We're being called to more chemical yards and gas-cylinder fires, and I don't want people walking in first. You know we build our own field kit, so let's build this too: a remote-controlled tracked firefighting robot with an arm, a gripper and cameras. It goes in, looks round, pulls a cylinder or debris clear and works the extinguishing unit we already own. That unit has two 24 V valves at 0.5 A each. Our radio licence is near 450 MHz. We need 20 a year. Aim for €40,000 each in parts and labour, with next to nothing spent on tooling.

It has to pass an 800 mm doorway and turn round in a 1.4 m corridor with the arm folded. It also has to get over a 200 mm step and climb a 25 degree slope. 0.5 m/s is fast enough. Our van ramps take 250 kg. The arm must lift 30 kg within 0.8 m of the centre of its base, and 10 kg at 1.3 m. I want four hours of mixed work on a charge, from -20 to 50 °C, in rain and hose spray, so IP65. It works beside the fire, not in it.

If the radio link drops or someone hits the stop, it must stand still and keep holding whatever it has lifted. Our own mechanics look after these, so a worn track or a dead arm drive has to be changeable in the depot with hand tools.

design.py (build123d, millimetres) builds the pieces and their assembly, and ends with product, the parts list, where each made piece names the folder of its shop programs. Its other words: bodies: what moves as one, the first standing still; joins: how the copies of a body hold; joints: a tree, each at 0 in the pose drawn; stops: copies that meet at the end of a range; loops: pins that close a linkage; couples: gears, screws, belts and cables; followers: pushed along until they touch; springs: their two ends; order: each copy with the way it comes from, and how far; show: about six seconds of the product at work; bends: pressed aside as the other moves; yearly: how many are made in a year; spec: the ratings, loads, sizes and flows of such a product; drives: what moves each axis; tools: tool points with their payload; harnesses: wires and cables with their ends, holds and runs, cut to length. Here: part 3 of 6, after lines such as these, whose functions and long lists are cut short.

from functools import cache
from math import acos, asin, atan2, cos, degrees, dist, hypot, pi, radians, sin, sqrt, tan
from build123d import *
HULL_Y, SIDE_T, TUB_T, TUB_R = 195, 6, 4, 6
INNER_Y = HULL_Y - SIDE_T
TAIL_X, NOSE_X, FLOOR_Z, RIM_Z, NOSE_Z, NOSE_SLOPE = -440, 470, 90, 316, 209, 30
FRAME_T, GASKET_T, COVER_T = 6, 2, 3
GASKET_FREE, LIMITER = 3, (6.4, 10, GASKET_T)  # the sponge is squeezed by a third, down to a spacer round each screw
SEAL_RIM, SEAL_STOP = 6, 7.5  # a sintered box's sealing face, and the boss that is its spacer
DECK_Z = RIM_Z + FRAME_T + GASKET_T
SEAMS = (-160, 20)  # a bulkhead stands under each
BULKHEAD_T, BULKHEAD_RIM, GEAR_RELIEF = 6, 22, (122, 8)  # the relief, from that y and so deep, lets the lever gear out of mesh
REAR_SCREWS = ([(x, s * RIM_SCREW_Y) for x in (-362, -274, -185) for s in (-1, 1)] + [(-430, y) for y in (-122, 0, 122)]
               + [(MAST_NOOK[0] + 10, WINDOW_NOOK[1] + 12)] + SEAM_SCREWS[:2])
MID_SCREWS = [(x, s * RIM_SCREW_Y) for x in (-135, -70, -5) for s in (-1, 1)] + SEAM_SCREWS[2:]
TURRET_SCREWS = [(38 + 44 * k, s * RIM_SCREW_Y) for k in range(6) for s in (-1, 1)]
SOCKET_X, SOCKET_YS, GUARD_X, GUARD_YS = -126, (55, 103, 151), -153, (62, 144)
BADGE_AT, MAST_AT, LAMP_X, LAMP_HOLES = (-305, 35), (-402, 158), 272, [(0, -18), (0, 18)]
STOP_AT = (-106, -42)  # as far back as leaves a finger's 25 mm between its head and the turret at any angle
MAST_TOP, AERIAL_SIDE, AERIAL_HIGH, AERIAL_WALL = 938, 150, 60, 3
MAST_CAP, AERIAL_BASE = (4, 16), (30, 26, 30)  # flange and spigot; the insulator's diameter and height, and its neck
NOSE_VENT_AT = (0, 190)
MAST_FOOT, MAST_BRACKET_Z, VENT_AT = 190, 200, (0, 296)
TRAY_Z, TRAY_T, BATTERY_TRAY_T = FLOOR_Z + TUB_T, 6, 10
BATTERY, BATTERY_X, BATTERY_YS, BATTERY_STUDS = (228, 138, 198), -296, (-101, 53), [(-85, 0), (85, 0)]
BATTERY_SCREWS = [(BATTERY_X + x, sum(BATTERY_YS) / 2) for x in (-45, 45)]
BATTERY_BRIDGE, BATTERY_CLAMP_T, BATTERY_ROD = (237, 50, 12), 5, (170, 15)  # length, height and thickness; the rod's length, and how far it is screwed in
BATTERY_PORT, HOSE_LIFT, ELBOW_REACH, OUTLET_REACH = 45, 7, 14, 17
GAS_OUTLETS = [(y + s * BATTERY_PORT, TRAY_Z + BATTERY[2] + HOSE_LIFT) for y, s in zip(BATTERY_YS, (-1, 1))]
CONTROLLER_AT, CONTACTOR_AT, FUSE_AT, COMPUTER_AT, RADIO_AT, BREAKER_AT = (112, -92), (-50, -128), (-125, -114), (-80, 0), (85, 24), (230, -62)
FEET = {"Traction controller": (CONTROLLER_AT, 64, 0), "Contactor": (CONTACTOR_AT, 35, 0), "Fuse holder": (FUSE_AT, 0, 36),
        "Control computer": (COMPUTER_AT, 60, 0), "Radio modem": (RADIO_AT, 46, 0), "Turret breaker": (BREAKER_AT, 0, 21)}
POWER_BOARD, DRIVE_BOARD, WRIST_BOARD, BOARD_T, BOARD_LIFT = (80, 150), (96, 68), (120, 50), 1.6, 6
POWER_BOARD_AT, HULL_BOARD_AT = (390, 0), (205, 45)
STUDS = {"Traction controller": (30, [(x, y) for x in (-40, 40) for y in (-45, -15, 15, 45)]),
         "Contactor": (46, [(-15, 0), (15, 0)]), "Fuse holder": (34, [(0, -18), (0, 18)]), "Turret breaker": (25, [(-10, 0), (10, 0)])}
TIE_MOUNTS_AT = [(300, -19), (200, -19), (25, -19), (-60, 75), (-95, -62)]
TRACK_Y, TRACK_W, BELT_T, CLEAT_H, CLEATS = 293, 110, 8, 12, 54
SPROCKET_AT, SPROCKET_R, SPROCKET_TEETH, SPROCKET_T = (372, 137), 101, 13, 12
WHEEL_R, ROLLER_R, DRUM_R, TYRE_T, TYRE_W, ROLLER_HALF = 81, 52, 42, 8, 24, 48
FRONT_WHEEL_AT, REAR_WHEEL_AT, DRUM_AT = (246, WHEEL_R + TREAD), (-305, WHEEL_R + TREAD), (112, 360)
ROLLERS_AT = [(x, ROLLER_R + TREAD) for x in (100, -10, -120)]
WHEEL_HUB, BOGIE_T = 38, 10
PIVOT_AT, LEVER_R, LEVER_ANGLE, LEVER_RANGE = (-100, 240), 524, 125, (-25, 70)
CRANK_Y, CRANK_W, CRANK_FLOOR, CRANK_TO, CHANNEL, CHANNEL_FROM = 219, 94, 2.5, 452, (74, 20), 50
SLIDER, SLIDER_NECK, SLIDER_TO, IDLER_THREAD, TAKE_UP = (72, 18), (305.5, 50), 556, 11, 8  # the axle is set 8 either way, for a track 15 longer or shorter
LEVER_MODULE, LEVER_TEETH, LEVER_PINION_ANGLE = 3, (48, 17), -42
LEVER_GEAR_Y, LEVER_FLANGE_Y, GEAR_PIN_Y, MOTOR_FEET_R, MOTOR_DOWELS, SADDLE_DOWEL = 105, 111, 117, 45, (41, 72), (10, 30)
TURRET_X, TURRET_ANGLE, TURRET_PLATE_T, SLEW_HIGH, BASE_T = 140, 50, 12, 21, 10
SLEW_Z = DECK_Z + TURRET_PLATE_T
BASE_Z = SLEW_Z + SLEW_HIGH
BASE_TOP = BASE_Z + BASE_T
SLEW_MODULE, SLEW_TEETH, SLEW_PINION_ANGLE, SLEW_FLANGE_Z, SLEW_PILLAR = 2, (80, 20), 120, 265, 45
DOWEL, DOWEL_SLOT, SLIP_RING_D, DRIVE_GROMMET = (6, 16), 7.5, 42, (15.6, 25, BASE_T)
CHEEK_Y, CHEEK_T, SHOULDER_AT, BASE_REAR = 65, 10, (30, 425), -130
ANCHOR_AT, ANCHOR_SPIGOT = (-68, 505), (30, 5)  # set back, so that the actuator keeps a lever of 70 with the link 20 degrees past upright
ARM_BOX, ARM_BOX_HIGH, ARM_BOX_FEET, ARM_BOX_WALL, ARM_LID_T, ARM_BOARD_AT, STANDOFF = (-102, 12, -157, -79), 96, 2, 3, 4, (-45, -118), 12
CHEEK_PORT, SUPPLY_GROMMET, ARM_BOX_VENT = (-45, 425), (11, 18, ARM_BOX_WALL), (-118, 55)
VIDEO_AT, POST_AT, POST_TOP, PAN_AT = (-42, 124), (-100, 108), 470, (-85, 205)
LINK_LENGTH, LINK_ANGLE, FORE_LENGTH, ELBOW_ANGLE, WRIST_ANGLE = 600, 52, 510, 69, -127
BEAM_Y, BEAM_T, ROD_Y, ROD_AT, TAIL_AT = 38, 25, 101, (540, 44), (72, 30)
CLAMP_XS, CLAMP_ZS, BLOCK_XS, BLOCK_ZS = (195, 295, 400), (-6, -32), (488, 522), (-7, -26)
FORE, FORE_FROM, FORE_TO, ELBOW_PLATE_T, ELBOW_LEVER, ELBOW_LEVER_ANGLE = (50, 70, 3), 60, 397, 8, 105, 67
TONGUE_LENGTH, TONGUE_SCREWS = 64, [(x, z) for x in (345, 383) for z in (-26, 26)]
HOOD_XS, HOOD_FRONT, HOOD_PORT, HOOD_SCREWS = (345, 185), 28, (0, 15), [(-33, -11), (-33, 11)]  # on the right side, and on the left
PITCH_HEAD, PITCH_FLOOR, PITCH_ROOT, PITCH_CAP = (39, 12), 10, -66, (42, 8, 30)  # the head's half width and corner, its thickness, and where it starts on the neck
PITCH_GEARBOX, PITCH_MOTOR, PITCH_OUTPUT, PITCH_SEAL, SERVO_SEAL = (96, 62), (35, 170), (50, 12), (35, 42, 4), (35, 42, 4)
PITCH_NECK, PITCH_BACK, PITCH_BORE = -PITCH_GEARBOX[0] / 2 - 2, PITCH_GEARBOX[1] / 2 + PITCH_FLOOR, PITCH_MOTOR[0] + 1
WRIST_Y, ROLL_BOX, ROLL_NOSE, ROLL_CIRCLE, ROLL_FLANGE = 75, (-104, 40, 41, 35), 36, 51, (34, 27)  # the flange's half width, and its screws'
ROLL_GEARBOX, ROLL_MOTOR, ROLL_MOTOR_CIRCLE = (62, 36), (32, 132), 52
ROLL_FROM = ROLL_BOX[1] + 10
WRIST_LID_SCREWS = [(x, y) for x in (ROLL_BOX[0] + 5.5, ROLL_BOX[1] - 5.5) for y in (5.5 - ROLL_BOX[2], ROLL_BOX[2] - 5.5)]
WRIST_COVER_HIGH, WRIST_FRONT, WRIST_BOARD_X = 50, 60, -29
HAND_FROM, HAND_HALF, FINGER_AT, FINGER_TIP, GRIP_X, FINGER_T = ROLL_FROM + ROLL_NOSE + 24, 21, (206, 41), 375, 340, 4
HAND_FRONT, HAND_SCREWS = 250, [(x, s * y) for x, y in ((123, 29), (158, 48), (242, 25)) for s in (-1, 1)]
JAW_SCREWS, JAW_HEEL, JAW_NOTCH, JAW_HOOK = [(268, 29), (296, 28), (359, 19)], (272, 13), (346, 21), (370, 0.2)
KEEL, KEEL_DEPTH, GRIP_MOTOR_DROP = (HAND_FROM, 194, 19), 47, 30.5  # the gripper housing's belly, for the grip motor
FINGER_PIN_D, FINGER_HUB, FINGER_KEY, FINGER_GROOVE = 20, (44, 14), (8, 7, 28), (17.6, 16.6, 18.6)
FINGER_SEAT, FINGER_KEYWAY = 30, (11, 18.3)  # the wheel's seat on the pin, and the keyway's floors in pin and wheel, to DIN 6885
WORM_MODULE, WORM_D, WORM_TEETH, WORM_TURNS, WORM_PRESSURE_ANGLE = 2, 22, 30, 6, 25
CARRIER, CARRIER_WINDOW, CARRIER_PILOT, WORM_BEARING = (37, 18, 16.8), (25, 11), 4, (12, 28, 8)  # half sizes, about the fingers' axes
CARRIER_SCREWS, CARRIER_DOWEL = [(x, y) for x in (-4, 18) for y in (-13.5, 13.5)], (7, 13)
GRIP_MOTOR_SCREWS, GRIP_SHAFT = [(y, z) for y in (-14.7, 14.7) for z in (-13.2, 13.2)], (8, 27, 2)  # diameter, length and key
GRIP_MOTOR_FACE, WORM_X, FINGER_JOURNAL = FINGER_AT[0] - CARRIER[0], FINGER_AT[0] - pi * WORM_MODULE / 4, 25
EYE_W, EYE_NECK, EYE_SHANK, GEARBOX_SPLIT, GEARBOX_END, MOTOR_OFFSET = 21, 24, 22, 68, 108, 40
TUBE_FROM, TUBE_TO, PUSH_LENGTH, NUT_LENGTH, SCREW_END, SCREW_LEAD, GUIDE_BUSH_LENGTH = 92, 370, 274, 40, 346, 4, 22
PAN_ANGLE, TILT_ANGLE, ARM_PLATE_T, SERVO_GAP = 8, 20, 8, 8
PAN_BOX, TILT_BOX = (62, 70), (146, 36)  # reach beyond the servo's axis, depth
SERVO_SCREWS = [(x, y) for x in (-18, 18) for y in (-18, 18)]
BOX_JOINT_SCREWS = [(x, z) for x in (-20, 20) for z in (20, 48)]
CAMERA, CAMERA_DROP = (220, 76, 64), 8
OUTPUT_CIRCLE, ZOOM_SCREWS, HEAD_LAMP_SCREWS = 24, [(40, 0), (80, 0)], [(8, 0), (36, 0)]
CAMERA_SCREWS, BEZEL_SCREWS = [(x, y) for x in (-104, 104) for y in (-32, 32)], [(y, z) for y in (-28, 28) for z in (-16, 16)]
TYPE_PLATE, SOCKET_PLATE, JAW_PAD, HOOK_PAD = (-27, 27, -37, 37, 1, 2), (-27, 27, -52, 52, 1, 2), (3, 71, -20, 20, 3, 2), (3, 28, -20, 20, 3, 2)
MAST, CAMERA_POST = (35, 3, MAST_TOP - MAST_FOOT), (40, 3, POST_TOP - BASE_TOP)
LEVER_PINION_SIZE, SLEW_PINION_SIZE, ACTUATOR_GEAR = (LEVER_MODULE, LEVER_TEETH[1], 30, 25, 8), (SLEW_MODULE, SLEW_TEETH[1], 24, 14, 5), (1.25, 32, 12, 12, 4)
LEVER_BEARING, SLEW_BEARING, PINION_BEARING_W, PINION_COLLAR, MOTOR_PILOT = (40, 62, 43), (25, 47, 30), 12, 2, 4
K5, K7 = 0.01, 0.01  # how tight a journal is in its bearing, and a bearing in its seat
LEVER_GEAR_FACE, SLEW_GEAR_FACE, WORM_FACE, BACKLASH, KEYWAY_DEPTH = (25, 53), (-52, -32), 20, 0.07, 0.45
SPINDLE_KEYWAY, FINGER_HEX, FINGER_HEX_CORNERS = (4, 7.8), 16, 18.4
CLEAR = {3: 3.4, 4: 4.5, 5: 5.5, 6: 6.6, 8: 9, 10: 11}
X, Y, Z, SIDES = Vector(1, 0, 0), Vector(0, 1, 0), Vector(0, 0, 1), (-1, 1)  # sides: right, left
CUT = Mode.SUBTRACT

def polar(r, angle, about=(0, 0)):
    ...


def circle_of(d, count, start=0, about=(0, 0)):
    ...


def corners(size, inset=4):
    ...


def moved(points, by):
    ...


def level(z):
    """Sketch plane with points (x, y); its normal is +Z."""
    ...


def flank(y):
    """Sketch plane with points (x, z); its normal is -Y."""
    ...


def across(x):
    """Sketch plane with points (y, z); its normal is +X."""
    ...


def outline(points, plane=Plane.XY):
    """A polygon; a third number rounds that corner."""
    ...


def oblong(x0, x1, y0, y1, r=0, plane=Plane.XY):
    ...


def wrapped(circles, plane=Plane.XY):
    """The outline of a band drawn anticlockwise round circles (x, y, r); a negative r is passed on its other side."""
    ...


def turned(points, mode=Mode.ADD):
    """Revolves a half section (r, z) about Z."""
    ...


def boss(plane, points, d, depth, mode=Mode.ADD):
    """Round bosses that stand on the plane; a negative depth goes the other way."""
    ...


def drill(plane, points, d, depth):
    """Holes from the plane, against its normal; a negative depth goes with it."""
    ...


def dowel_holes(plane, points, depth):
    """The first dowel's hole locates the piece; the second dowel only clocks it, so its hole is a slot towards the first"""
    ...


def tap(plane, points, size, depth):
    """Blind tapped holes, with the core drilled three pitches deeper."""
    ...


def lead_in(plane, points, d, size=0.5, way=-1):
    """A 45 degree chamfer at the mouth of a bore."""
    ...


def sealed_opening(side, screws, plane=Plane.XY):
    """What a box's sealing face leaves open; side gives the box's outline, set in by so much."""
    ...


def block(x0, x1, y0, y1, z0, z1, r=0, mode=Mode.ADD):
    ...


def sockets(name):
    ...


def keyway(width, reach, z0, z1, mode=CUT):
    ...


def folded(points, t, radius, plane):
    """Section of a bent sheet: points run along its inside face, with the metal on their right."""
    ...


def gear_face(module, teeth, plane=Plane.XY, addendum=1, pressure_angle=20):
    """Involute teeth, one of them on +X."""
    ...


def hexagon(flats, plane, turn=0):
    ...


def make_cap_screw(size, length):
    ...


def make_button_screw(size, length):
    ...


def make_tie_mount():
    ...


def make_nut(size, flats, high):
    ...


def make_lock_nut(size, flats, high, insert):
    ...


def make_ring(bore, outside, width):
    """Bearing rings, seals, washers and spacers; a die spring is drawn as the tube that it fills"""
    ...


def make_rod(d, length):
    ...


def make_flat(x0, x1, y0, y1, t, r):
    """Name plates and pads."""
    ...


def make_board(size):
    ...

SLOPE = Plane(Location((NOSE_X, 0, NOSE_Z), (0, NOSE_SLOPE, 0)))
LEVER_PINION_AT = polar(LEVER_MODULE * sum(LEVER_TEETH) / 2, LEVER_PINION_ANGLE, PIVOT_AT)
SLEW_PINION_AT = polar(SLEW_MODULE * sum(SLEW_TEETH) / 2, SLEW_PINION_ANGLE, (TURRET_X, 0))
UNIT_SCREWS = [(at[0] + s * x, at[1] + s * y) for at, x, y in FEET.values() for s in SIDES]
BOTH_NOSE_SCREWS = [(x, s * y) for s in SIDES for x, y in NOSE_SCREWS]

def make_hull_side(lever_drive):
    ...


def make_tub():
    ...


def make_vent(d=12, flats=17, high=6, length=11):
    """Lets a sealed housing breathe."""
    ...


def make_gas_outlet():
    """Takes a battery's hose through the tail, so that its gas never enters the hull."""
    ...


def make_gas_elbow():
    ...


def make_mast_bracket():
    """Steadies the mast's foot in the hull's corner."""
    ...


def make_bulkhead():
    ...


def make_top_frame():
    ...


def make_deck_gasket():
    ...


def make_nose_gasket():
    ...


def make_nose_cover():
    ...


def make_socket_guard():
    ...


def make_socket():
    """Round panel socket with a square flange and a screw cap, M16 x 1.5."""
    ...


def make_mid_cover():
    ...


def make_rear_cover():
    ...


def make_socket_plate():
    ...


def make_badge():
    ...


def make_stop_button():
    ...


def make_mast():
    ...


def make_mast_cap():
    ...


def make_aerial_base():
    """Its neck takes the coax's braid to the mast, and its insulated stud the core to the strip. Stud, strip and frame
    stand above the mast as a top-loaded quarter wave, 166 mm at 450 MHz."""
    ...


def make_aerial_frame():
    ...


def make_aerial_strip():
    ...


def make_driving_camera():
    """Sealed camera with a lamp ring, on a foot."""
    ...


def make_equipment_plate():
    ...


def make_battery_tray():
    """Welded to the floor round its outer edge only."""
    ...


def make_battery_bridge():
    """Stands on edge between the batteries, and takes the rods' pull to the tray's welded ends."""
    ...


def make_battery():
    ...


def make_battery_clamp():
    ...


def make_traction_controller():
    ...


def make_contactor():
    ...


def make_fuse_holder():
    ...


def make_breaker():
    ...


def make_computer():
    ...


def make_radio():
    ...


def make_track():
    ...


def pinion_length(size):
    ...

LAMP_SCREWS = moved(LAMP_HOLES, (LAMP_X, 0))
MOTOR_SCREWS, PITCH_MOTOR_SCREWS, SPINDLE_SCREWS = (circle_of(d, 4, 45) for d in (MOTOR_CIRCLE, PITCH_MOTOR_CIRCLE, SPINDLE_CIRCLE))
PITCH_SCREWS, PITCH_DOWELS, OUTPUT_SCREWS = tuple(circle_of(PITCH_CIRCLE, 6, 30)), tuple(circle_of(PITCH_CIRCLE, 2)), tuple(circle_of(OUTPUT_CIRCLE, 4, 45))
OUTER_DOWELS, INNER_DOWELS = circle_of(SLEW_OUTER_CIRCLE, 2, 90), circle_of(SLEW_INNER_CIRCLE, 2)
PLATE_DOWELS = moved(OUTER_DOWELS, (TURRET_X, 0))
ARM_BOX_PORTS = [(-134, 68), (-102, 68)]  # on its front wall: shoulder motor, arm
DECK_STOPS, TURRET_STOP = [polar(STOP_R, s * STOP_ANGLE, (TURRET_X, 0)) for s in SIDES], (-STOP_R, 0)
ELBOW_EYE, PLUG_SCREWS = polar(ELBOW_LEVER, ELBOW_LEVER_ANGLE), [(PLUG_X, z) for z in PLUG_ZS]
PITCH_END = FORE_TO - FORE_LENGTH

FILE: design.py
@cache
def make_pitch_case():
    """About the wrist's axis. The head carries the gearbox on its inner face; the motor passes through the neck, where a seal closes the forearm, and lies between the two tongues."""
    with BuildPart() as part:
        end, tongue, side, high = PITCH_END, FORE[1] / 2 - FORE[2] - 0.2, FORE[0] / 2, FORE[1] / 2
        tip, thick, back, mouth = end - TONGUE_LENGTH, side - FORE[2] - 0.2, flank(-PITCH_BACK), across(PITCH_NECK)
        neck = [(tip, tongue, 2), (end + 2, tongue, 6), (end + 8, high, 4), (PITCH_NECK, high)]
        head = [(PITCH_ROOT, high, 4), (PITCH_NECK + 4, high, 20), (PITCH_NECK + 18, PITCH_HEAD[0], 20), (PITCH_HEAD[0], *PITCH_HEAD)]
        for half, plane, depth in ((neck, flank(side), 2 * side), (head, flank(-side), PITCH_BACK - side)):
            extrude(outline([(x, -z, *r) for x, z, *r in half] + half[::-1], plane), depth)
        extrude(oblong(PITCH_NECK, 50, -50, 50, 0, flank(-side)), PITCH_GEARBOX[1] / 2 - side, mode=CUT)
        for y in (side, -thick):
            extrude(oblong(tip, end + 3, -40, 40, 0, flank(y)), side - thick, mode=CUT)
        extrude(oblong(tip - 10, end - 12, -20, 20, 8.5, flank(side)), 2 * side, mode=CUT)
        drill(mouth, [(0, 0)], PITCH_BORE, PITCH_NECK - tip)
        drill(mouth, [(0, 0)], PITCH_SEAL[1], PITCH_SEAL[2])
        drill(back, [(0, 0)], PITCH_CAP[2], PITCH_FLOOR)
        drill(back, PITCH_MOTOR_SCREWS, CLEAR[8], PITCH_FLOOR)
        for s in SIDES:
            tap(flank(s * thick), moved(TONGUE_SCREWS, (-FORE_LENGTH, 0)), 5, -s * 14)
    return part.part


@cache
def make_pitch_cap():
    with BuildPart() as part:
        d, high, bore = PITCH_CAP
        r = bore / 2 - 0.05
        turned([(0, -5), (r - 0.5, -5), (r, -4.5), (r, 0), (d / 2, 0), (d / 2, 3, 2), (d / 4, high, 20), (0, high)])
    return part.part


@cache
def make_pitch_gearmotor():
    """A sealed size 25 strain wave gear with its output bearing; the motor, with brake and encoder, comes in from the side by a hypoid stage."""
    with BuildPart() as part:
        (d, width), (motor, reach) = PITCH_GEARBOX, PITCH_MOTOR
        boss(flank(width / 2), [(0, 0)], d, width)
        boss(across(0), [(0, 0)], motor, -reach)
        drill(flank(width / 2), [(0, 0)], PITCH_OUTPUT[0] + 0.2, -PITCH_OUTPUT[1])
        drill(flank(-width / 2), PITCH_MOTOR_SCREWS, 8, 13)
        sockets("Pitch gearmotor")
    return part.part


@cache
def make_output_flange(d, high, holes, thread, dowels=()):
    """The output of a servo or gearmotor; its face is z = 0."""
    with BuildPart() as part:
        boss(level(0), [(0, 0)], d, -high)
        drill(level(0), holes, thread, 2 * thread + 1)
        if dowels:
            drill(level(0), dowels, DOWEL[0], 10)
    return part.part


# ---------------------------------------------------------------- wrist and gripper
WRIST_BOARD_SCREWS = moved(corners(WRIST_BOARD), (WRIST_BOARD_X, 0))
WHEEL_TURN = 90 / WORM_TEETH  # a quarter of a tooth, to mesh with the worm
ROLL_SCREWS, ROLL_MOTOR_SCREWS, ROLL_FLANGE_SCREWS = circle_of(ROLL_CIRCLE, 4, 45), tuple(circle_of(ROLL_MOTOR_CIRCLE, 4)), corners([2 * ROLL_FLANGE[1]] * 2, 0)
WRIST_PORT, WRIST_EYE, WRIST_VENT, RING_PORT, HAND_PORT = (15, 34), (0, 24), (-18, 26), (-19, 9), (17, 0)


@cache
def make_roll_housing():
    with BuildPart() as part:
        x0, x1, y, z = ROLL_BOX
        block(x0, x1, -y, y, -z, z, 4)
        extrude(outline([(x0 + 4, 6 - y, 10.5), (x1 - 10, 6 - y, 8.2), (x1 - 10, y - 6, 8.2), (x0 + 4, y - 6, 10.5)], level(z)), 3.5 - 2 * z, mode=CUT)
        drill(flank(-y), PITCH_SCREWS, CLEAR[6], 6)
        dowel_holes(flank(-y), PITCH_DOWELS, 6)
        drill(flank(y), PITCH_SCREWS, 6, -6)  # plugged holes for the driver
        drill(across(x1), [(0, 0)], ROLL_GEARBOX[0] + 0.4, 16)
        drill(across(x1), ROLL_FLANGE_SCREWS, 5, 12)
        drill(across(x0), [(0, 0)], 12.2, -4)
        tap(level(z), WRIST_LID_SCREWS, 4, 11)
    return part.part


@cache
def make_roll_flange():
    """Carries the gearmotor behind it and the nose before it; the spindle's circlip turns in its recess, with 1.6 to spare round the lugs."""
    with BuildPart() as part:
        half, t = ROLL_FLANGE[0], ROLL_FROM - ROLL_BOX[1]
        block(-half, half, -half, half, 0, t, 4)
        drill(level(t), [(0, 0)], 22, t)
        drill(level(t), [(0, 0)], 36, 4)
        drill(level(t), [*ROLL_MOTOR_SCREWS, *ROLL_FLANGE_SCREWS], CLEAR[5], t)
        drill(level(t), ROLL_MOTOR_SCREWS, 9.5, 5.5)
        drill(level(t), ROLL_SCREWS, 4, t)
    return part.part


def wrist_side(inset):
    """The outline of the wrist's deck and cover, set in by so much."""
    x0, _, y, _ = ROLL_BOX
    return oblong(x0 + inset, WRIST_FRONT - inset, inset - y, y - inset, 4)


@cache
def make_wrist_deck():
    """Closes the roll housing, and is the floor of the wrist board's box."""
    with BuildPart() as part:
        extrude(wrist_side(0), 3)
        drill(level(0), WRIST_LID_SCREWS, CLEAR[4], -3)
        drill(level(0), WRIST_BOARD_SCREWS, 3, -3)
        block(ROLL_BOX[0] + SEAL_RIM, ROLL_BOX[0] + 17, -13, 13, 0, 3, 4, CUT)
    return part.part


@cache
def make_wrist_cover():
    """Sealed by its paint; it squeezes a gasket on the deck, down to a boss round each screw."""
    with BuildPart() as part:
        x0, _, y, _ = ROLL_BOX
        high = WRIST_COVER_HIGH
        extrude(wrist_side(0), high)
        extrude(level(3) * wrist_side(3), high - 6, mode=CUT)
        extrude(sealed_opening(wrist_side, WRIST_LID_SCREWS), 3, mode=CUT)
        boss(level(0), WRIST_LID_SCREWS, 10, high)
        boss(level(0), WRIST_LID_SCREWS, SEAL_STOP, -GASKET_T)
        drill(level(high), WRIST_LID_SCREWS, CLEAR[4], high + GASKET_T)
        drill(level(high), WRIST_LID_SCREWS, 7.6, 4.5)
        drill(across(WRIST_FRONT), [WRIST_EYE], 16.4, 3)
        drill(flank(-y), [WRIST_PORT], 16.4, 3)
        drill(across(WRIST_FRONT), [RING_PORT], 6, 3)
        drill(across(x0), [WRIST_VENT], 12.3, -3)
    return part.part


@cache
def make_wrist_camera():
    with BuildPart() as part:
        turned([(0, -16), (8, -16), (8, 0), (15, 0), (15, 28), (13, 30), (9, 30), (9, 28), (0, 28)])
    return part.part


@cache
def make_roll_nose():
    """Two 6905 bearings, far enough apart for the payload's moment."""
    with BuildPart() as part:
        turned([(21.5, 0), (30, 0), (30, ROLL_NOSE), (21.5, ROLL_NOSE), (20.99, ROLL_NOSE - 0.5), (20.99, ROLL_NOSE - 9), (19, ROLL_NOSE - 9), (19, 9), (20.99, 9), (20.99, 0.5)])
        drill(level(0), ROLL_SCREWS, CLEAR[4], -ROLL_NOSE)
    return part.part


@cache
def make_roll_slip_ring():
    with BuildPart() as part:
        turned([(19.6, 0), (30, 0), (30, 12), (19.6, 12)])
        drill(level(0), ROLL_SCREWS, CLEAR[4], -12)
    return part.part


@cache
def make_roll_spindle():
    """z is the distance from the wrist's axis."""
    with BuildPart() as part:
        start, seat, flange, journal = ROLL_FROM, ROLL_FROM + ROLL_NOSE, HAND_FROM - 7, 25.01 / 2  # k5, for two 6905
        turned([(6.5, start - 3.4), (12, start - 3.4), (journal, start - 2.9), (journal, start - 1.3), (11.95, start - 1.3), (11.95, start), (journal, start), (journal, seat),
                (14, seat), (14, flange), (21, flange), (21, HAND_FROM), (6, HAND_FROM), (6, start - 2.9)])
        keyway(*SPINDLE_KEYWAY, start - 4, HAND_FROM)
        drill(level(HAND_FROM), SPINDLE_SCREWS, 5, 7)
        drill(level(HAND_FROM), [HAND_PORT], 5.5, 7)
    return part.part


def hand_plan(plane):
    x, y = FINGER_AT
    return wrapped([(HAND_FROM + 5, -31, 5), (x, -y, HAND_FRONT - x), (x, y, HAND_FRONT - x), (HAND_FROM + 5, 31, 5)], plane)

@cache
def make_hand():
    with BuildPart() as part:
        top, depth, pivots = level(HAND_HALF - 4), 2 * HAND_HALF - 8, [(FINGER_AT[0], s * FINGER_AT[1]) for s in SIDES]
        extrude(hand_plan(level(-HAND_HALF)), 2 * HAND_HALF - 4)
        x0, x1, y = KEEL
        block(x0, x1, -y, y, -KEEL_DEPTH, -HAND_HALF, 5)
        drill(top, pivots, 68, depth)
        block(x0 + 6, x1 - 5, 4 - y, y - 4, 3 - KEEL_DEPTH, 0, 9, CUT)
        extrude(oblong(HAND_FROM + 6, FINGER_AT[0], -23, 23, 6, top), -depth, mode=CUT)
        extrude(oblong(GRIP_MOTOR_FACE, FINGER_AT[0] + CARRIER[0] + 0.3, -CARRIER[1] - 0.1, CARRIER[1] + 0.1, 4.1, top), -depth, mode=CUT)
        drill(level(-HAND_HALF), pivots, FINGER_JOURNAL, -4)
        drill(level(-HAND_HALF), moved(CARRIER_SCREWS, (FINGER_AT[0], 0)), CLEAR[5], -4)
        drill(level(-HAND_HALF), moved([CARRIER_DOWEL], (FINGER_AT[0], 0)), 6, -4)
        drill(across(HAND_FRONT), SPINDLE_SCREWS, 6, 14)  # plugged holes for the driver
        drill(across(HAND_FROM), SPINDLE_SCREWS + [HAND_PORT], CLEAR[5], -8)
        tap(top, HAND_SCREWS, 4, 9)
    return part.part


@cache
def make_hand_lid():
    with BuildPart() as part:
        extrude(hand_plan(level(0)), 4)
        drill(level(0), [(FINGER_AT[0], s * FINGER_AT[1]) for s in SIDES], FINGER_JOURNAL, -4)
        drill(level(0), HAND_SCREWS, CLEAR[4], -4)
        lead_in(level(4), HAND_SCREWS, CLEAR[4], 2.23)
    return part.part


@cache
def make_worm_carrier():
    """Holds the worm's two bearings and the gearmotor's pilot in one bore; the wheels reach in through its window."""
    with BuildPart() as part:
        (x, y, z), floor = CARRIER, 4 - HAND_HALF
        extrude(outline([(-x, -y), (x, -y, 4.5), (x, y, 4.5), (-x, y)], level(floor)), z - floor)
        extrude(oblong(-CARRIER_WINDOW[0], CARRIER_WINDOW[0], -CARRIER_WINDOW[1], CARRIER_WINDOW[1], 4.1, flank(0)), y, both=True, mode=CUT)
        drill(across(-x), [(0, 0)], WORM_BEARING[1] - K7, CARRIER_PILOT - 2 * x)
        drill(across(x), [(0, 0)], 22, CARRIER_PILOT)
        lead_in(across(-x), [(0, 0)], WORM_BEARING[1] - K7, way=1)
        tap(across(-x), GRIP_MOTOR_SCREWS, 4, -9)
        drill(level(floor), CARRIER_SCREWS, 5, floor + CARRIER_WINDOW[1])
        drill(level(floor), [CARRIER_DOWEL], 6, floor + CARRIER_WINDOW[1])
    return part.part


@cache
def make_grip_gearmotor():
    """A 32 mm planetary gearbox, with its 26 mm motor folded under it by a spur stage, and the encoder at its side. Its pilot shuts the worm's rear bearing in."""
    with BuildPart() as part:
        face, (_, y, z) = GRIP_MOTOR_FACE, CARRIER
        boss(across(face), [(0, 0)], 32, -43)
        extrude(oblong(-11, 11, -GRIP_MOTOR_DROP - 13, 13, 10, across(face - 49)), 6)
        boss(across(face - 43), [(0, -GRIP_MOTOR_DROP)], 26, 58)
        block(face - 4, face, -y, y, -z, z)
        block(face - 23, face - 7, 10, 21.5, -6, 6)
        boss(across(face), [(0, 0)], WORM_BEARING[1] - 0.04, CARRIER_PILOT - 0.03)
        drill(across(face + CARRIER_PILOT), [(0, 0)], 22, CARRIER_PILOT - 1)
        drill(across(face + 1), [(0, 0)], GRIP_SHAFT[0] + 0.2, 5)
        drill(across(face), GRIP_MOTOR_SCREWS, CLEAR[4], 4)
    return part.part


@cache
def make_worm():
    """One right-handed start, on a shaft with a keyed socket; on +X, z = 0 is the middle of a thread."""
    with BuildPart() as part:
        lead, tip, root = pi * WORM_MODULE, WORM_D / 2 + WORM_MODULE, WORM_D / 2 - 1.25 * WORM_MODULE
        crest = 360 * (lead / 4 - 0.15 - WORM_MODULE * tan(radians(WORM_PRESSURE_ANGLE))) / lead
        foot = crest + 360 * (tip - root) * tan(radians(WORM_PRESSURE_ANGLE)) / lead
        flanks = [Edge.make_spline([polar(tip + (root - tip) * k / 6, s * (crest + (foot - crest) * k / 6)) for k in range(7)]) for s in SIDES]
        lands = [Edge.make_three_point_arc(polar(r, a), polar(r, middle), polar(r, -a)) for r, a, middle in ((tip, crest, 0), (root, foot, 180))]
        half_turn = Solid.extrude_linear_with_rotation(Face(Wire(flanks + lands)), (0, 0, 0), (0, 0, lead / 2), 180)
        turns = [Location((0, 0, k * lead / 2), (0, 0, 180 * k)) * half_turn for k in range(-WORM_TURNS, WORM_TURNS)]
        add(turns[0].fuse(*turns[1:], glue=True, tol=0.001))
        middle, shoulder, (bore, depth, key) = FINGER_AT[0] - WORM_X, CARRIER_WINDOW[0], GRIP_SHAFT
        end = shoulder + WORM_BEARING[2]
        boss(level(middle - shoulder), [(0, 0)], 16, 2 * shoulder)
        boss(level(middle - end), [(0, 0)], WORM_BEARING[0] + K5, 2 * end)
        drill(level(middle - end), [(0, 0)], bore, CARRIER_PILOT - depth - 1)
        keyway(key, bore / 2 + KEYWAY_DEPTH * key, middle - end, middle - end + depth - CARRIER_PILOT)
    return part.part


@cache
def make_worm_wheel():
    """Throated, so that it bears on the worm along a line; its hollow flanks are drawn as plain helices"""
    with BuildPart() as part:
        face, (hub, half), key = WORM_FACE, FINGER_HUB, FINGER_KEY[0]
        twist = degrees(face * WORM_MODULE / WORM_D / (WORM_MODULE * WORM_TEETH / 2))
        teeth = Rot(0, 0, -twist / 2) * gear_face(WORM_MODULE, WORM_TEETH, level(-face / 2), 1.2, WORM_PRESSURE_ANGLE)
        add(Solid.extrude_linear_with_rotation(teeth, (0, 0, 0), (0, 0, face), twist))
        Torus(FINGER_AT[1], WORM_D / 2 - WORM_MODULE, rotation=(0, 0, 180 / WORM_TEETH), mode=CUT)
        boss(level(-half), [(0, 0)], hub, 2 * half)
        drill(level(half), [(0, 0)], FINGER_SEAT, 2 * half)
        keyway(key, FINGER_KEYWAY[1], -half, half)
    return part.part


@cache
def make_finger_pin():
    """Its collar is keyed to the worm wheel, and the bushes' flanges shut the key in. It has an O-ring in each bush and a hexagon for each finger plate."""
    with BuildPart() as part:
        r, shoulder, (groove, z0, z1), collar = FINGER_PIN_D / 2 - 0.01, HAND_HALF + 0.5, FINGER_GROOVE, FINGER_HUB[1]
        seat, corner, end = FINGER_SEAT / 2 - 0.01, FINGER_HEX_CORNERS / 2, shoulder + FINGER_T - 0.2
        half = [(seat, collar - 0.5), (seat - 0.5, collar), (r, collar), (r, z0), (groove / 2, z0), (groove / 2, z1), (r, z1),
                (r, shoulder - 0.3), (r - 0.3, shoulder), (corner, shoulder), (corner, end), (0, end)]
        turned([(r, -z) for r, z in half[::-1]] + half)
        for s in SIDES:
            face = level(s * shoulder)
            extrude(oblong(-12, 12, -12, 12, 0, face) - hexagon(FINGER_HEX, face, -WHEEL_TURN), FINGER_T, dir=Z * s, mode=CUT)
            tap(level(s * end), [(0, 0)], 8, s * 16)
        block(FINGER_KEYWAY[0], seat + 1, -FINGER_KEY[0] / 2, FINGER_KEY[0] / 2, -collar, collar, mode=CUT)
    return part.part


# The long face and the hook make a vee that opens toward the other jaw, so a round thing is drawn in and not squeezed out.
JAW_PLAN = [(HAND_FRONT + 5, 21, 4), (*JAW_HEEL, 10), (*JAW_NOTCH, 6), JAW_HOOK, (FINGER_TIP, JAW_HOOK[1]), (FINGER_TIP, 17, 4), (352, 34, 12), (HAND_FRONT + 5, 44, 4)]


def jaw_face(end):
    """The flat from the notch to that point; its normal points at the other jaw."""
    along = Vector(*end) - Vector(*JAW_NOTCH)
    return Plane((*JAW_NOTCH, 0), x_dir=along, z_dir=along.cross(Z) * (1 if along.X > 0 else -1))


@cache
def make_finger_plate():
    with BuildPart() as part:
        x, y = FINGER_AT
        extrude(outline([(x - 17, y - 17, 15), (*JAW_PLAN[0][:2], 20), *JAW_PLAN[1:-1], (*JAW_PLAN[-1][:2], 60), (x - 17, y + 18, 15)]), FINGER_T)
        extrude(Pos(x, y) * hexagon(FINGER_HEX + 0.15, level(0), 30), FINGER_T, mode=CUT)
        drill(level(0), JAW_SCREWS, CLEAR[5], -FINGER_T)
    return part.part


@cache
def make_jaw():
    with BuildPart() as part:
        half = HAND_HALF + 0.5
        extrude(outline(JAW_PLAN), half, both=True)
        extrude(oblong(306, 338, -12, 12, 5, flank(44)), 18, mode=CUT)
        drill(flank(44), [(346, 0)], 6, -15)
        for s in SIDES:
            tap(level(s * half), JAW_SCREWS, 5, s * 11)
    return part.part


# ---------------------------------------------------------------- camera head
PAN_PORT, TILT_PORT, HEAD_PORT, LAMP_PORT = (0, 50), (62, 20), (0, 46), (-76, 0)
TILT_SCREWS = moved(OUTPUT_SCREWS, (0, -CAMERA_DROP))
SUN_FOLD = [(s * (CAMERA[1] / 2 + 2.5), z) for s, z in ((1, -20), (1, 0), (-1, 0), (-1, -20))], 2, 2


def box_screws(reach):
    return [(x, y) for x in (-32.5, 32.5) for y in (-32.5, reach - 5.5)]


@cache
def make_camera_arm():
    with BuildPart() as part:
        extrude(wrapped([(*POST_AT, 26), (*PAN_AT, 24)]), ARM_PLATE_T)
        drill(level(0), circle_of(OUTPUT_CIRCLE, 4, 45 + PAN_ANGLE, PAN_AT), CLEAR[5], -ARM_PLATE_T)
        drill(level(0), [POST_AT], 20, -ARM_PLATE_T)
    return part.part


@cache
def make_servo_box(reach, depth):
    """The servo's axis is z; the pan box has a thick far wall, to which the tilt box is screwed."""
    with BuildPart() as part:
        pan = (reach, depth) == PAN_BOX
        block(-38, 38, -38, reach, 0, depth, 4)
        block(-34, 34, -34, reach - (10 if pan else 4), 5, depth, 14, CUT)
        drill(level(0), [(0, 0)], 37, -5)
        drill(level(0), [(0, 0)], SERVO_SEAL[1], -SERVO_SEAL[2])
        drill(level(0), SERVO_SCREWS, CLEAR[4], -5)
        tap(level(depth), box_screws(reach), 4, 9)
        if pan:
            drill(flank(reach), BOX_JOINT_SCREWS, 5, -12)
            drill(flank(reach), [HEAD_PORT], 14, -10)
            drill(across(-38), [PAN_PORT], 12, -5)
        else:
            drill(level(0), [(x, reach - z) for x, z in BOX_JOINT_SCREWS], CLEAR[5], -5)
            drill(level(0), [(0, reach - HEAD_PORT[1])], 14, -5)
            drill(across(-38), [TILT_PORT], 12, -5)
    return part.part


@cache
def make_servo_lid(reach):
    with BuildPart() as part:
        block(-38, 38, -38, reach, 0, 3, 4)
        drill(level(0), box_screws(reach), CLEAR[4], -3)
    return part.part


@cache
def make_servo():
    with BuildPart() as part:
        boss(level(0), [(0, 0)], 62, 28)
        drill(level(0), [(0, 0)], SERVO_SEAL[0] + 0.2, -5)
        drill(level(0), SERVO_SCREWS, 4, -9)
        block(-20, 20, 30, 32, 0, 28, mode=CUT)
        sockets("Camera servo")
    return part.part


@cache
def make_camera_body():
    with BuildPart() as part:
        x, y, z = (size / 2 for size in CAMERA)
        block(-x, x, -y, y, -z, z, 5)
        block(4 - x, x - 6, 4 - y, y - 4, 4 - z, z, 16, CUT)
        drill(across(x), [(0, 0)], 36, 8)
        drill(across(x), [(0, 0)], 44.2, 3)
        drill(across(-x), [(0, 0)], 12, -5)
        drill(flank(y), TILT_SCREWS, CLEAR[5], -4)
        drill(flank(-y), TILT_SCREWS, 6, 4)  # plugged holes for the driver
        drill(level(-z), ZOOM_SCREWS, CLEAR[4], -4)
        tap(level(z), CAMERA_SCREWS, 4, 9)
        tap(across(x), BEZEL_SCREWS, 3, 5)
    return part.part


@cache
def make_camera_bezel():
    with BuildPart() as part:
        block(-33, 33, -30, 30, 0, 2, 3)
        block(-20, 20, -20, 20, 0, 2, 3, CUT)
        drill(level(0), BEZEL_SCREWS, CLEAR[3], -2)
    return part.part


@cache
def make_zoom_camera():
    with BuildPart() as part:
        floor = 4 - CAMERA[2] / 2
        block(22, 90, -24, 24, floor, 26, 3)
        boss(across(90), [(0, 0)], 34, 10)
        drill(level(floor), ZOOM_SCREWS, 4, -8)
        sockets("Zoom camera")
    return part.part


@cache
def make_sun_shield():
    with BuildPart() as part:
        extrude(folded(*SUN_FOLD, across(-CAMERA[0] / 2 - 8)), CAMERA[0] + 40)
        drill(level(0), CAMERA_SCREWS + HEAD_LAMP_SCREWS, CLEAR[4], -2)
        drill(level(0), [LAMP_PORT], 6, -2)
    return part.part


@cache
def make_camera_lamp():
    with BuildPart() as part:
        block(-2, 48, -17, 17, 0, 28, 3)
        drill(across(48), [(0, 14)], 20, 1.5)
        drill(level(0), HEAD_LAMP_SCREWS, 4, -8)
    return part.part


# ---------------------------------------------------------------- places
FLIP = Rot(180, 0, 0)


def place(origin, z, x=X):
    return Plane(origin, x_dir=x, z_dir=z).location


def outward(s, at, y, turn=0):
    """On side s at (x, z), y from the middle, with z pointing out; turn sets x."""
    return place((at[0], s * y, at[1]), Y * s, (cos(radians(turn)), 0, sin(radians(turn))))


def inward(s, at, y):
    return outward(s, at, y) * FLIP


def upright(s, y, t):
    """For a plate drawn in (x, z), with its inner face y from the middle."""
    return flank(y + t if s > 0 else -y).location


def above(plane, points, frame=Location()):
    return [frame * plane.location * Pos(x, y) for x, y in points]


def below(plane, points, frame=Location()):
    return [p * FLIP for p in above(plane, points, frame)]


def point(frame, *at):
    return tuple((frame * Pos(*at)).position)


def way(frame, axis):
    return tuple((frame * Pos(axis)).position - frame.position)


def meshing(line, angle, teeth):
    """The angle of a pinion that lies in the direction line from its gear."""
    return line + 180 - (angle - line) * teeth[0] / teeth[1] + 180 / teeth[1]


NOSE_GASKET, NOSE_COVER, NOSE_TOP = (SLOPE.offset(z) for z in (FRAME_T, FRAME_T + GASKET_T, FRAME_T + GASKET_T + COVER_T))
DECK_TOP, EQUIPMENT_TOP = DECK_Z + COVER_T, TRAY_Z + TRAY_T
SOCKETS = [(SOCKET_X, s * y) for s in SIDES for y in SOCKET_YS]
MAST_HEAD = Pos(*MAST_AT, MAST_TOP)
AERIAL_FOOT = MAST_HEAD * Pos(0, 0, MAST_CAP[0])
AERIAL = AERIAL_FOOT * Pos(0, 0, AERIAL_BASE[1]) * Rot(0, 0, 5)
VENTS, OUTLETS = below(across(TAIL_X), [VENT_AT]) + above(across(NOSE_X), [NOSE_VENT_AT]), below(across(TAIL_X), GAS_OUTLETS)
GAS_ELBOWS = [Pos(BATTERY_X, y, z - HOSE_LIFT) for y, z in GAS_OUTLETS]
POWER_BOARD_FRAME = Pos(*POWER_BOARD_AT, EQUIPMENT_TOP + BOARD_LIFT)
HULL_BOARD_FRAME = Pos(*HULL_BOARD_AT, EQUIPMENT_TOP + BOARD_LIFT)
BATTERY_TOP, BRIDGE_Z = TRAY_Z + BATTERY[2], TRAY_Z + BATTERY_TRAY_T
BATTERIES = [Pos(BATTERY_X, y, TRAY_Z) * Rot(0, 0, turn) for y, turn in zip(BATTERY_YS, (180, 0))]  # plus is the first stud
TERMINALS = [p for b in BATTERIES for p in above(level(BATTERY[2] + 3), BATTERY_STUDS, b)]
TERMINALS += [p for name, (high, studs) in STUDS.items() for p in above(level(EQUIPMENT_TOP + high + 3), moved(studs, FEET[name][0]))]

IDLER_AT = polar(LEVER_R, LEVER_ANGLE, PIVOT_AT)
HUB_IN, HUB_OUT = TRACK_Y - ROLLER_HALF, TRACK_Y + ROLLER_HALF
# name, piece, centre, inner and outer face of the hub
WHEEL_SET = [("front wheel", "Road wheel", FRONT_WHEEL_AT, HUB_OUT - WHEEL_HUB, HUB_OUT), ("inner rear wheel", "Road wheel", REAR_WHEEL_AT, HUB_IN, HUB_IN + WHEEL_HUB),
             ("outer rear wheel", "Road wheel", REAR_WHEEL_AT, HUB_OUT - WHEEL_HUB, HUB_OUT), *((f"roller {k + 1}", "Roller", at, HUB_IN, HUB_OUT) for k, at in enumerate(ROLLERS_AT)),
             ("idler", "Roller", IDLER_AT, HUB_IN, HUB_OUT), ("drum", "Drum", DRUM_AT, HUB_IN, HUB_OUT)]
WHEEL_BEARINGS = [outward(s, at, y) for s in SIDES for _, _, at, y0, y1 in WHEEL_SET for y in (y0, y1 - 12)]
AXLE_ENDS = [FRONT_WHEEL_AT, REAR_WHEEL_AT, *ROLLERS_AT, IDLER_AT, DRUM_AT]
LEVERS = [outward(s, PIVOT_AT, CRANK_Y, LEVER_ANGLE) for s in SIDES]
CROSS_SHAFT = outward(1, PIVOT_AT, 0, 90)
LEVER_PINION = outward(1, LEVER_PINION_AT, LEVER_FLANGE_Y, meshing(LEVER_PINION_ANGLE, 90, LEVER_TEETH))
LEVER_SADDLE = outward(1, LEVER_PINION_AT, LEVER_FLANGE_Y, LEVER_PINION_ANGLE)
DRIVES = [outward(s, SPROCKET_AT, 0) for s in SIDES]

SLIP_RING_Z, SLEW_SADDLE = DECK_Z - SLEW_PILLAR, Pos(*SLEW_PINION_AT, SLEW_FLANGE_Z) * Rot(0, 0, SLEW_PINION_ANGLE)
SLEW_PINION = Pos(*SLEW_PINION_AT, SLEW_FLANGE_Z) * Rot(0, 0, meshing(SLEW_PINION_ANGLE, TURRET_ANGLE, SLEW_TEETH))
TURRET = Pos(TURRET_X, 0, 0) * Rot(0, 0, TURRET_ANGLE)
ARM_BOARD_FRAME = TURRET * Pos(*ARM_BOARD_AT, BASE_TOP + ARM_BOX_FEET + ARM_BOX_WALL + STANDOFF)
LINK = TURRET * Pos(SHOULDER_AT[0], 0, SHOULDER_AT[1]) * Rot(0, -LINK_ANGLE, 0)
FOREARM = LINK * Pos(LINK_LENGTH, 0, 0) * Rot(0, -ELBOW_ANGLE, 0)
HOODS = [FOREARM * place((x, s * FORE[0] / 2, 0), Y * s, X * -s) for s, x in zip(SIDES, HOOD_XS)]
PITCH_CASE = FOREARM * Pos(FORE_LENGTH, 0, 0)
WRIST = PITCH_CASE * Rot(0, -WRIST_ANGLE, 0) * Pos(0, WRIST_Y, 0)
WRIST_BOARD_FRAME = WRIST * Pos(WRIST_BOARD_X, 0, ROLL_BOX[3] + 3 + BOARD_LIFT)
ROLL = WRIST * place((0, 0, 0), X, Y)
FINGERS = [WRIST * FLIP, WRIST]
FINGER_PINS = [WRIST * Pos(FINGER_AT[0], s * FINGER_AT[1]) for s in SIDES]
WORM_WHEELS = [p * Rot(0, 0, WHEEL_TURN - 90 * s) for p, s in zip(FINGER_PINS, SIDES)]
WORM_CARRIER = WRIST * Pos(FINGER_AT[0], 0, 0)
WORM_BEARINGS = [ROLL * Pos(0, 0, FINGER_AT[0] + z) for z in (-CARRIER_WINDOW[0] - WORM_BEARING[2], CARRIER_WINDOW[0])]
FINGER_FACE = HAND_HALF + 0.5 + FINGER_T
PAN = TURRET * Pos(*PAN_AT, POST_TOP + ARM_PLATE_T + SERVO_GAP) * Rot(0, 0, PAN_ANGLE)
TILT = PAN * place((0, PAN_BOX[0], TILT_BOX[0]), Y)
HEAD = PAN * Pos(0, PAN_BOX[0] - SERVO_GAP - CAMERA[1] / 2, TILT_BOX[0]) * Rot(0, -TILT_ANGLE, 0) * Pos(0, 0, CAMERA_DROP)
SERVOS = [PAN, TILT]
ARM_LEFT = Vector(way(TURRET, Y))


def strut(tail, eye, x):
    """Frame at the tail eye with z toward the other eye, and the length between them."""
    along = Vector(eye) - Vector(tail)
    return place(tail, along, x or ARM_LEFT.cross(along)), along.length


SHOULDER_STRUT = strut(point(TURRET, ANCHOR_AT[0], -ROD_Y, ANCHOR_AT[1]), point(LINK, ROD_AT[0], -ROD_Y, ROD_AT[1]), -ARM_LEFT)
ELBOW_STRUT = strut(point(LINK, TAIL_AT[0], 0, TAIL_AT[1]), point(FOREARM, ELBOW_EYE[0], 0, ELBOW_EYE[1]), None)
GAS_STRUT = strut(point(TURRET, ANCHOR_AT[0], ROD_Y, ANCHOR_AT[1]), point(LINK, ROD_AT[0], ROD_Y, ROD_AT[1]), None)
STRUTS = [SHOULDER_STRUT, ELBOW_STRUT]
ACTUATORS = [frame for frame, _ in STRUTS]
PUSH_TUBES = [frame * Pos(0, 0, length - EYE_NECK - PUSH_LENGTH) for frame, length in STRUTS]
EYE_TURNS = [Rot(0, 0, 90), Rot(0, 0, 0)]
EYES = [p * turn for p, turn in zip(ACTUATORS, EYE_TURNS)] + [p * Pos(0, 0, length) * turn * FLIP for (p, length), turn in zip(STRUTS, EYE_TURNS)]
MOTOR_GEAR = Pos(MOTOR_OFFSET, 0, 0) * Rot(0, 0, 180 + 180 / ACTUATOR_GEAR[1])
ARM_BOX_FRAME, WRIST_COVER = TURRET * Pos(0, 0, BASE_TOP), WRIST * Pos(0, 0, ROLL_BOX[3] + 3 + GASKET_T)
WRIST_CAMERA = above(across(WRIST_FRONT), [WRIST_EYE], WRIST_COVER)[0]
GLANDS = [*above(across(ARM_BOX[1]), ARM_BOX_PORTS, ARM_BOX_FRAME),
          WRIST_COVER * outward(-1, WRIST_PORT, ROLL_BOX[2]), *(above(across(HOOD_FRONT), [HOOD_PORT], hood)[0] for hood in HOODS)]
BOX_VENTS = below(across(ARM_BOX[0]), [ARM_BOX_VENT], ARM_BOX_FRAME) + below(across(ROLL_BOX[0]), [(0, 0)], WRIST) + below(across(ROLL_BOX[0]), [WRIST_VENT], WRIST_COVER)
STOP_POSTS = above(level(SLEW_Z), DECK_STOPS) + below(level(BASE_Z), [TURRET_STOP], TURRET)
SMALL_GLANDS = below(across(-38), [PAN_PORT], PAN) + below(across(-38), [TILT_PORT], TILT) + below(across(-CAMERA[0] / 2), [(0, 0)], HEAD)
TIE_MOUNTS = [p * Rot(0, 0, 90) for p in (*above(level(EQUIPMENT_TOP), TIE_MOUNTS_AT[:4]), Pos(BATTERY_X + 60, MAST_AT[1], TRAY_Z),
                                          Pos(*TIE_MOUNTS_AT[4], EQUIPMENT_TOP), SLOPE.location * Pos(-150, 0) * FLIP)]
BOARDS = [(POWER_BOARD_FRAME, POWER_BOARD), (HULL_BOARD_FRAME, DRIVE_BOARD), (WRIST_BOARD_FRAME, WRIST_BOARD)]
LARGE_SHAFT_ENDS = [q * Pos(0, 0, 107) * FLIP for q in DRIVES]
IDLER_NUTS = [q * Pos(LEVER_R, 0, -SLIDER[1] / 2) * FLIP for q in LEVERS]
LEVER_PINION_BEARINGS, SLEW_PINION_BEARINGS = ([frame * Pos(0, 0, MOTOR_PILOT + z) for z in (0, pinion_length(size) - PINION_BEARING_W)]
                                               for frame, size in ((LEVER_PINION, LEVER_PINION_SIZE), (SLEW_PINION, SLEW_PINION_SIZE)))
SHAFT_ENDS = [TURRET * outward(1, SHOULDER_AT, CHEEK_Y + CHEEK_T), FOREARM * outward(1, (0, 0), BEAM_Y + BEAM_T)]
BLOCK_SCREWS = [(x, z) for x in BLOCK_XS for z in BLOCK_ZS]
DRIVER_PLUGS = [*(WRIST * outward(1, at, ROLL_BOX[2]) for at in PITCH_SCREWS), *above(level(HAND_FRONT), SPINDLE_SCREWS, ROLL),
                *(HEAD * outward(-1, at, CAMERA[1] / 2) for at in TILT_SCREWS)]
DOWELS = [*above(level(SLEW_Z - DOWEL[1] / 2), PLATE_DOWELS), *above(level(BASE_Z - DOWEL[1] / 2), INNER_DOWELS, TURRET),
          *(WRIST * outward(-1, at, ROLL_BOX[2] - 6) for at in PITCH_DOWELS)]

if __name__ == "__main__":
    assembly = Compound(children=[
        Location() * make_tub(),  # Tub-1
        upright(-1, INNER_Y, SIDE_T) * make_hull_side(False),  # Right side-1
        upright(1, INNER_Y, SIDE_T) * make_hull_side(True),  # Left side-1
        *[across(x - BULKHEAD_T / 2).location * make_bulkhead() for x in SEAMS],  # Bulkhead
        Pos(0, 0, TRAY_Z) * make_equipment_plate(),  # Equipment plate-1
        Pos(0, 0, TRAY_Z) * make_battery_tray(),  # Battery tray-1
        Pos(BATTERY_X, BATTERY_SCREWS[0][1], BRIDGE_Z) * flank(BATTERY_BRIDGE[2] / 2).location * make_battery_bridge(),  # Battery bridge-1
        Pos(0, 0, MAST_BRACKET_Z) * make_mast_bracket(),  # Mast bracket-1
        Location() * make_top_frame(),  # Top frame-1
        *[p * make_vent() for p in VENTS],  # Vent
        *[p * make_gas_outlet() for p in OUTLETS],  # Gas outlet
        *[p * make_vent() for p in BOX_VENTS],  # Box vent
        *[p * Pos(0, 0, -t) * FLIP * make_nut(12, 18, 6) for p, t in zip(VENTS + OUTLETS + BOX_VENTS, [TUB_T] * 4 + [ARM_BOX_WALL, 4, 3])],  # Vent nut
        Pos(0, 0, DECK_Z - GASKET_T) * make_deck_gasket(),  # Deck gasket-1
        *[p * make_nose_gasket() for p in (NOSE_COVER.location * FLIP, NOSE_GASKET.location)],  # Nose gasket
        *[p * make_ring(*LIMITER) for p in above(NOSE_GASKET, BOTH_NOSE_SCREWS) + above(level(DECK_Z - GASKET_T), MID_SCREWS + REAR_SCREWS + TURRET_SCREWS)],  # Gasket spacer
        *[p * make_nose_cover() for p in (NOSE_TOP.location * FLIP, NOSE_COVER.location)],  # Nose cover
        Pos(0, 0, DECK_Z) * make_mid_cover(),  # Mid cover-1
        Pos(0, 0, DECK_Z) * make_rear_cover(),  # Rear cover-1

        *[p * make_button_screw(5, 10) for p in above(NOSE_TOP, BOTH_NOSE_SCREWS) + above(level(DECK_TOP), MID_SCREWS + REAR_SCREWS)],  # Cover screw
        *[p * make_socket_guard() for p in above(NOSE_TOP, [(GUARD_X, s * sum(GUARD_YS) / 2) for s in SIDES])],  # Socket guard
        *[p * make_button_screw(3, 6) for p in above(NOSE_TOP.offset(1.5), [(GUARD_X, s * y) for s in SIDES for y in GUARD_YS])],  # Socket guard screw
        above(NOSE_TOP, SOCKETS)[0] * make_socket(),  # Key switch-1
        above(NOSE_TOP, SOCKETS)[1] * make_socket(),  # Charging socket-1
        *[p * make_socket() for p in above(NOSE_TOP, SOCKETS[3:5])],  # Valve socket
        *[p * make_socket() for p in above(NOSE_TOP, SOCKETS[2::3])],  # Panel socket
        *[p * make_nut(16, 24, 8) for p in below(NOSE_COVER, SOCKETS)],  # Socket nut
        NOSE_TOP.location * Pos(-80, -124) * make_flat(*TYPE_PLATE),  # Type plate-1
        NOSE_TOP.location * Pos(-80, 87) * make_socket_plate(),  # Socket plate-1
        Pos(255, 136, SLEW_Z) * make_flat(*TYPE_PLATE),  # Type plate-2
        Pos(*BADGE_AT, DECK_TOP) * make_badge(),  # Badge-1
        Pos(*STOP_AT, DECK_TOP) * make_stop_button(),  # Stop button-1
        Pos(*STOP_AT, DECK_Z) * FLIP * make_nut(22, 27, 6),  # Stop button nut-1
        Pos(*MAST_AT, MAST_FOOT) * make_mast(),  # Mast-1
        MAST_HEAD * make_mast_cap(),  # Mast cap-1
        *[MAST_HEAD * place((s * MAST[0] / 2, 0, -MAST_CAP[1] / 2), X * s, Y) * make_button_screw(4, 8) for s in SIDES],  # Mast cap screw
        AERIAL_FOOT * make_aerial_base(),  # Aerial base-1
        MAST_HEAD * Pos(0, 0, -MAST_CAP[1]) * FLIP * make_nut(16, 24, 8),  # Aerial base nut-1
        AERIAL * Pos(0, 0, 3) * make_ring(8.4, 16, 1.6),  # Aerial washer-1
        AERIAL * Pos(0, 0, 4.6) * make_nut(8, 13, 6.8),  # Aerial nut-1
        AERIAL * make_aerial_strip(),  # Aerial strip-1
        AERIAL * Pos(0, 0, -AERIAL_HIGH) * make_aerial_frame(),  # Aerial frame-1
        Pos(LAMP_X, 0, SLEW_Z) * make_driving_camera(),  # Driving camera-1
        *[p * make_button_screw(4, 12) for p in above(level(SLEW_Z + 4), LAMP_SCREWS)],  # Driving camera screw
        Pos(LAMP_X, 0, RIM_Z - 2) * make_ring(6, 8.9, SLEW_Z - RIM_Z + 2),  # Deck cable bush-1
        *[p * make_battery() for p in BATTERIES],  # Battery
        *[p * make_gas_elbow() for p in GAS_ELBOWS],  # Gas elbow
        *[p * Pos(0, 0, 1) * make_nut(6, 10, 5.2) for p in TERMINALS],  # Terminal nut
        Pos(BATTERY_X, BATTERY_SCREWS[0][1], BATTERY_TOP) * make_battery_clamp(),  # Battery clamp-1
        *[p * make_lock_nut(6, 10, 5.2, 1.8) for p in above(level(BATTERY_TOP + BATTERY_CLAMP_T), BATTERY_SCREWS)],  # Battery nut
        *[p * make_rod(6, -BATTERY_ROD[0]) for p in above(level(BRIDGE_Z + BATTERY_BRIDGE[1] + BATTERY_ROD[0] - BATTERY_ROD[1]), BATTERY_SCREWS)],  # Battery rod
        Pos(*CONTROLLER_AT, EQUIPMENT_TOP) * make_traction_controller(),  # Traction controller-1
        Pos(*CONTACTOR_AT, EQUIPMENT_TOP) * make_contactor(),  # Contactor-1
        Pos(*FUSE_AT, EQUIPMENT_TOP) * make_fuse_holder(),  # Fuse holder-1
        Pos(*COMPUTER_AT, EQUIPMENT_TOP) * make_computer(),  # Control computer-1
        Pos(*RADIO_AT, EQUIPMENT_TOP) * make_radio(),  # Radio modem-1
        Pos(*BREAKER_AT, EQUIPMENT_TOP) * make_breaker(),  # Turret breaker-1
        *[p * make_cap_screw(4, 8) for p in above(level(EQUIPMENT_TOP + 3), UNIT_SCREWS)],  # Unit screw
        *[p * make_tie_mount() for p in TIE_MOUNTS],  # Tie mount
        POWER_BOARD_FRAME * make_board(POWER_BOARD),  # Power board-1
        *[p * make_board(DRIVE_BOARD) for p in (HULL_BOARD_FRAME, ARM_BOARD_FRAME)],  # Drive board
        WRIST_BOARD_FRAME * make_board(WRIST_BOARD),  # Wrist board-1
        *[p * make_ring(3.2, 6, BOARD_LIFT) for frame, size in BOARDS for p in below(level(0), corners(size), frame)],  # Board spacer
        *[p * make_cap_screw(3, 12) for frame, size in BOARDS for p in above(level(BOARD_T), corners(size), frame)],  # Board screw

        *[flank(s * TRACK_Y).location * make_track() for s in SIDES],  # Track
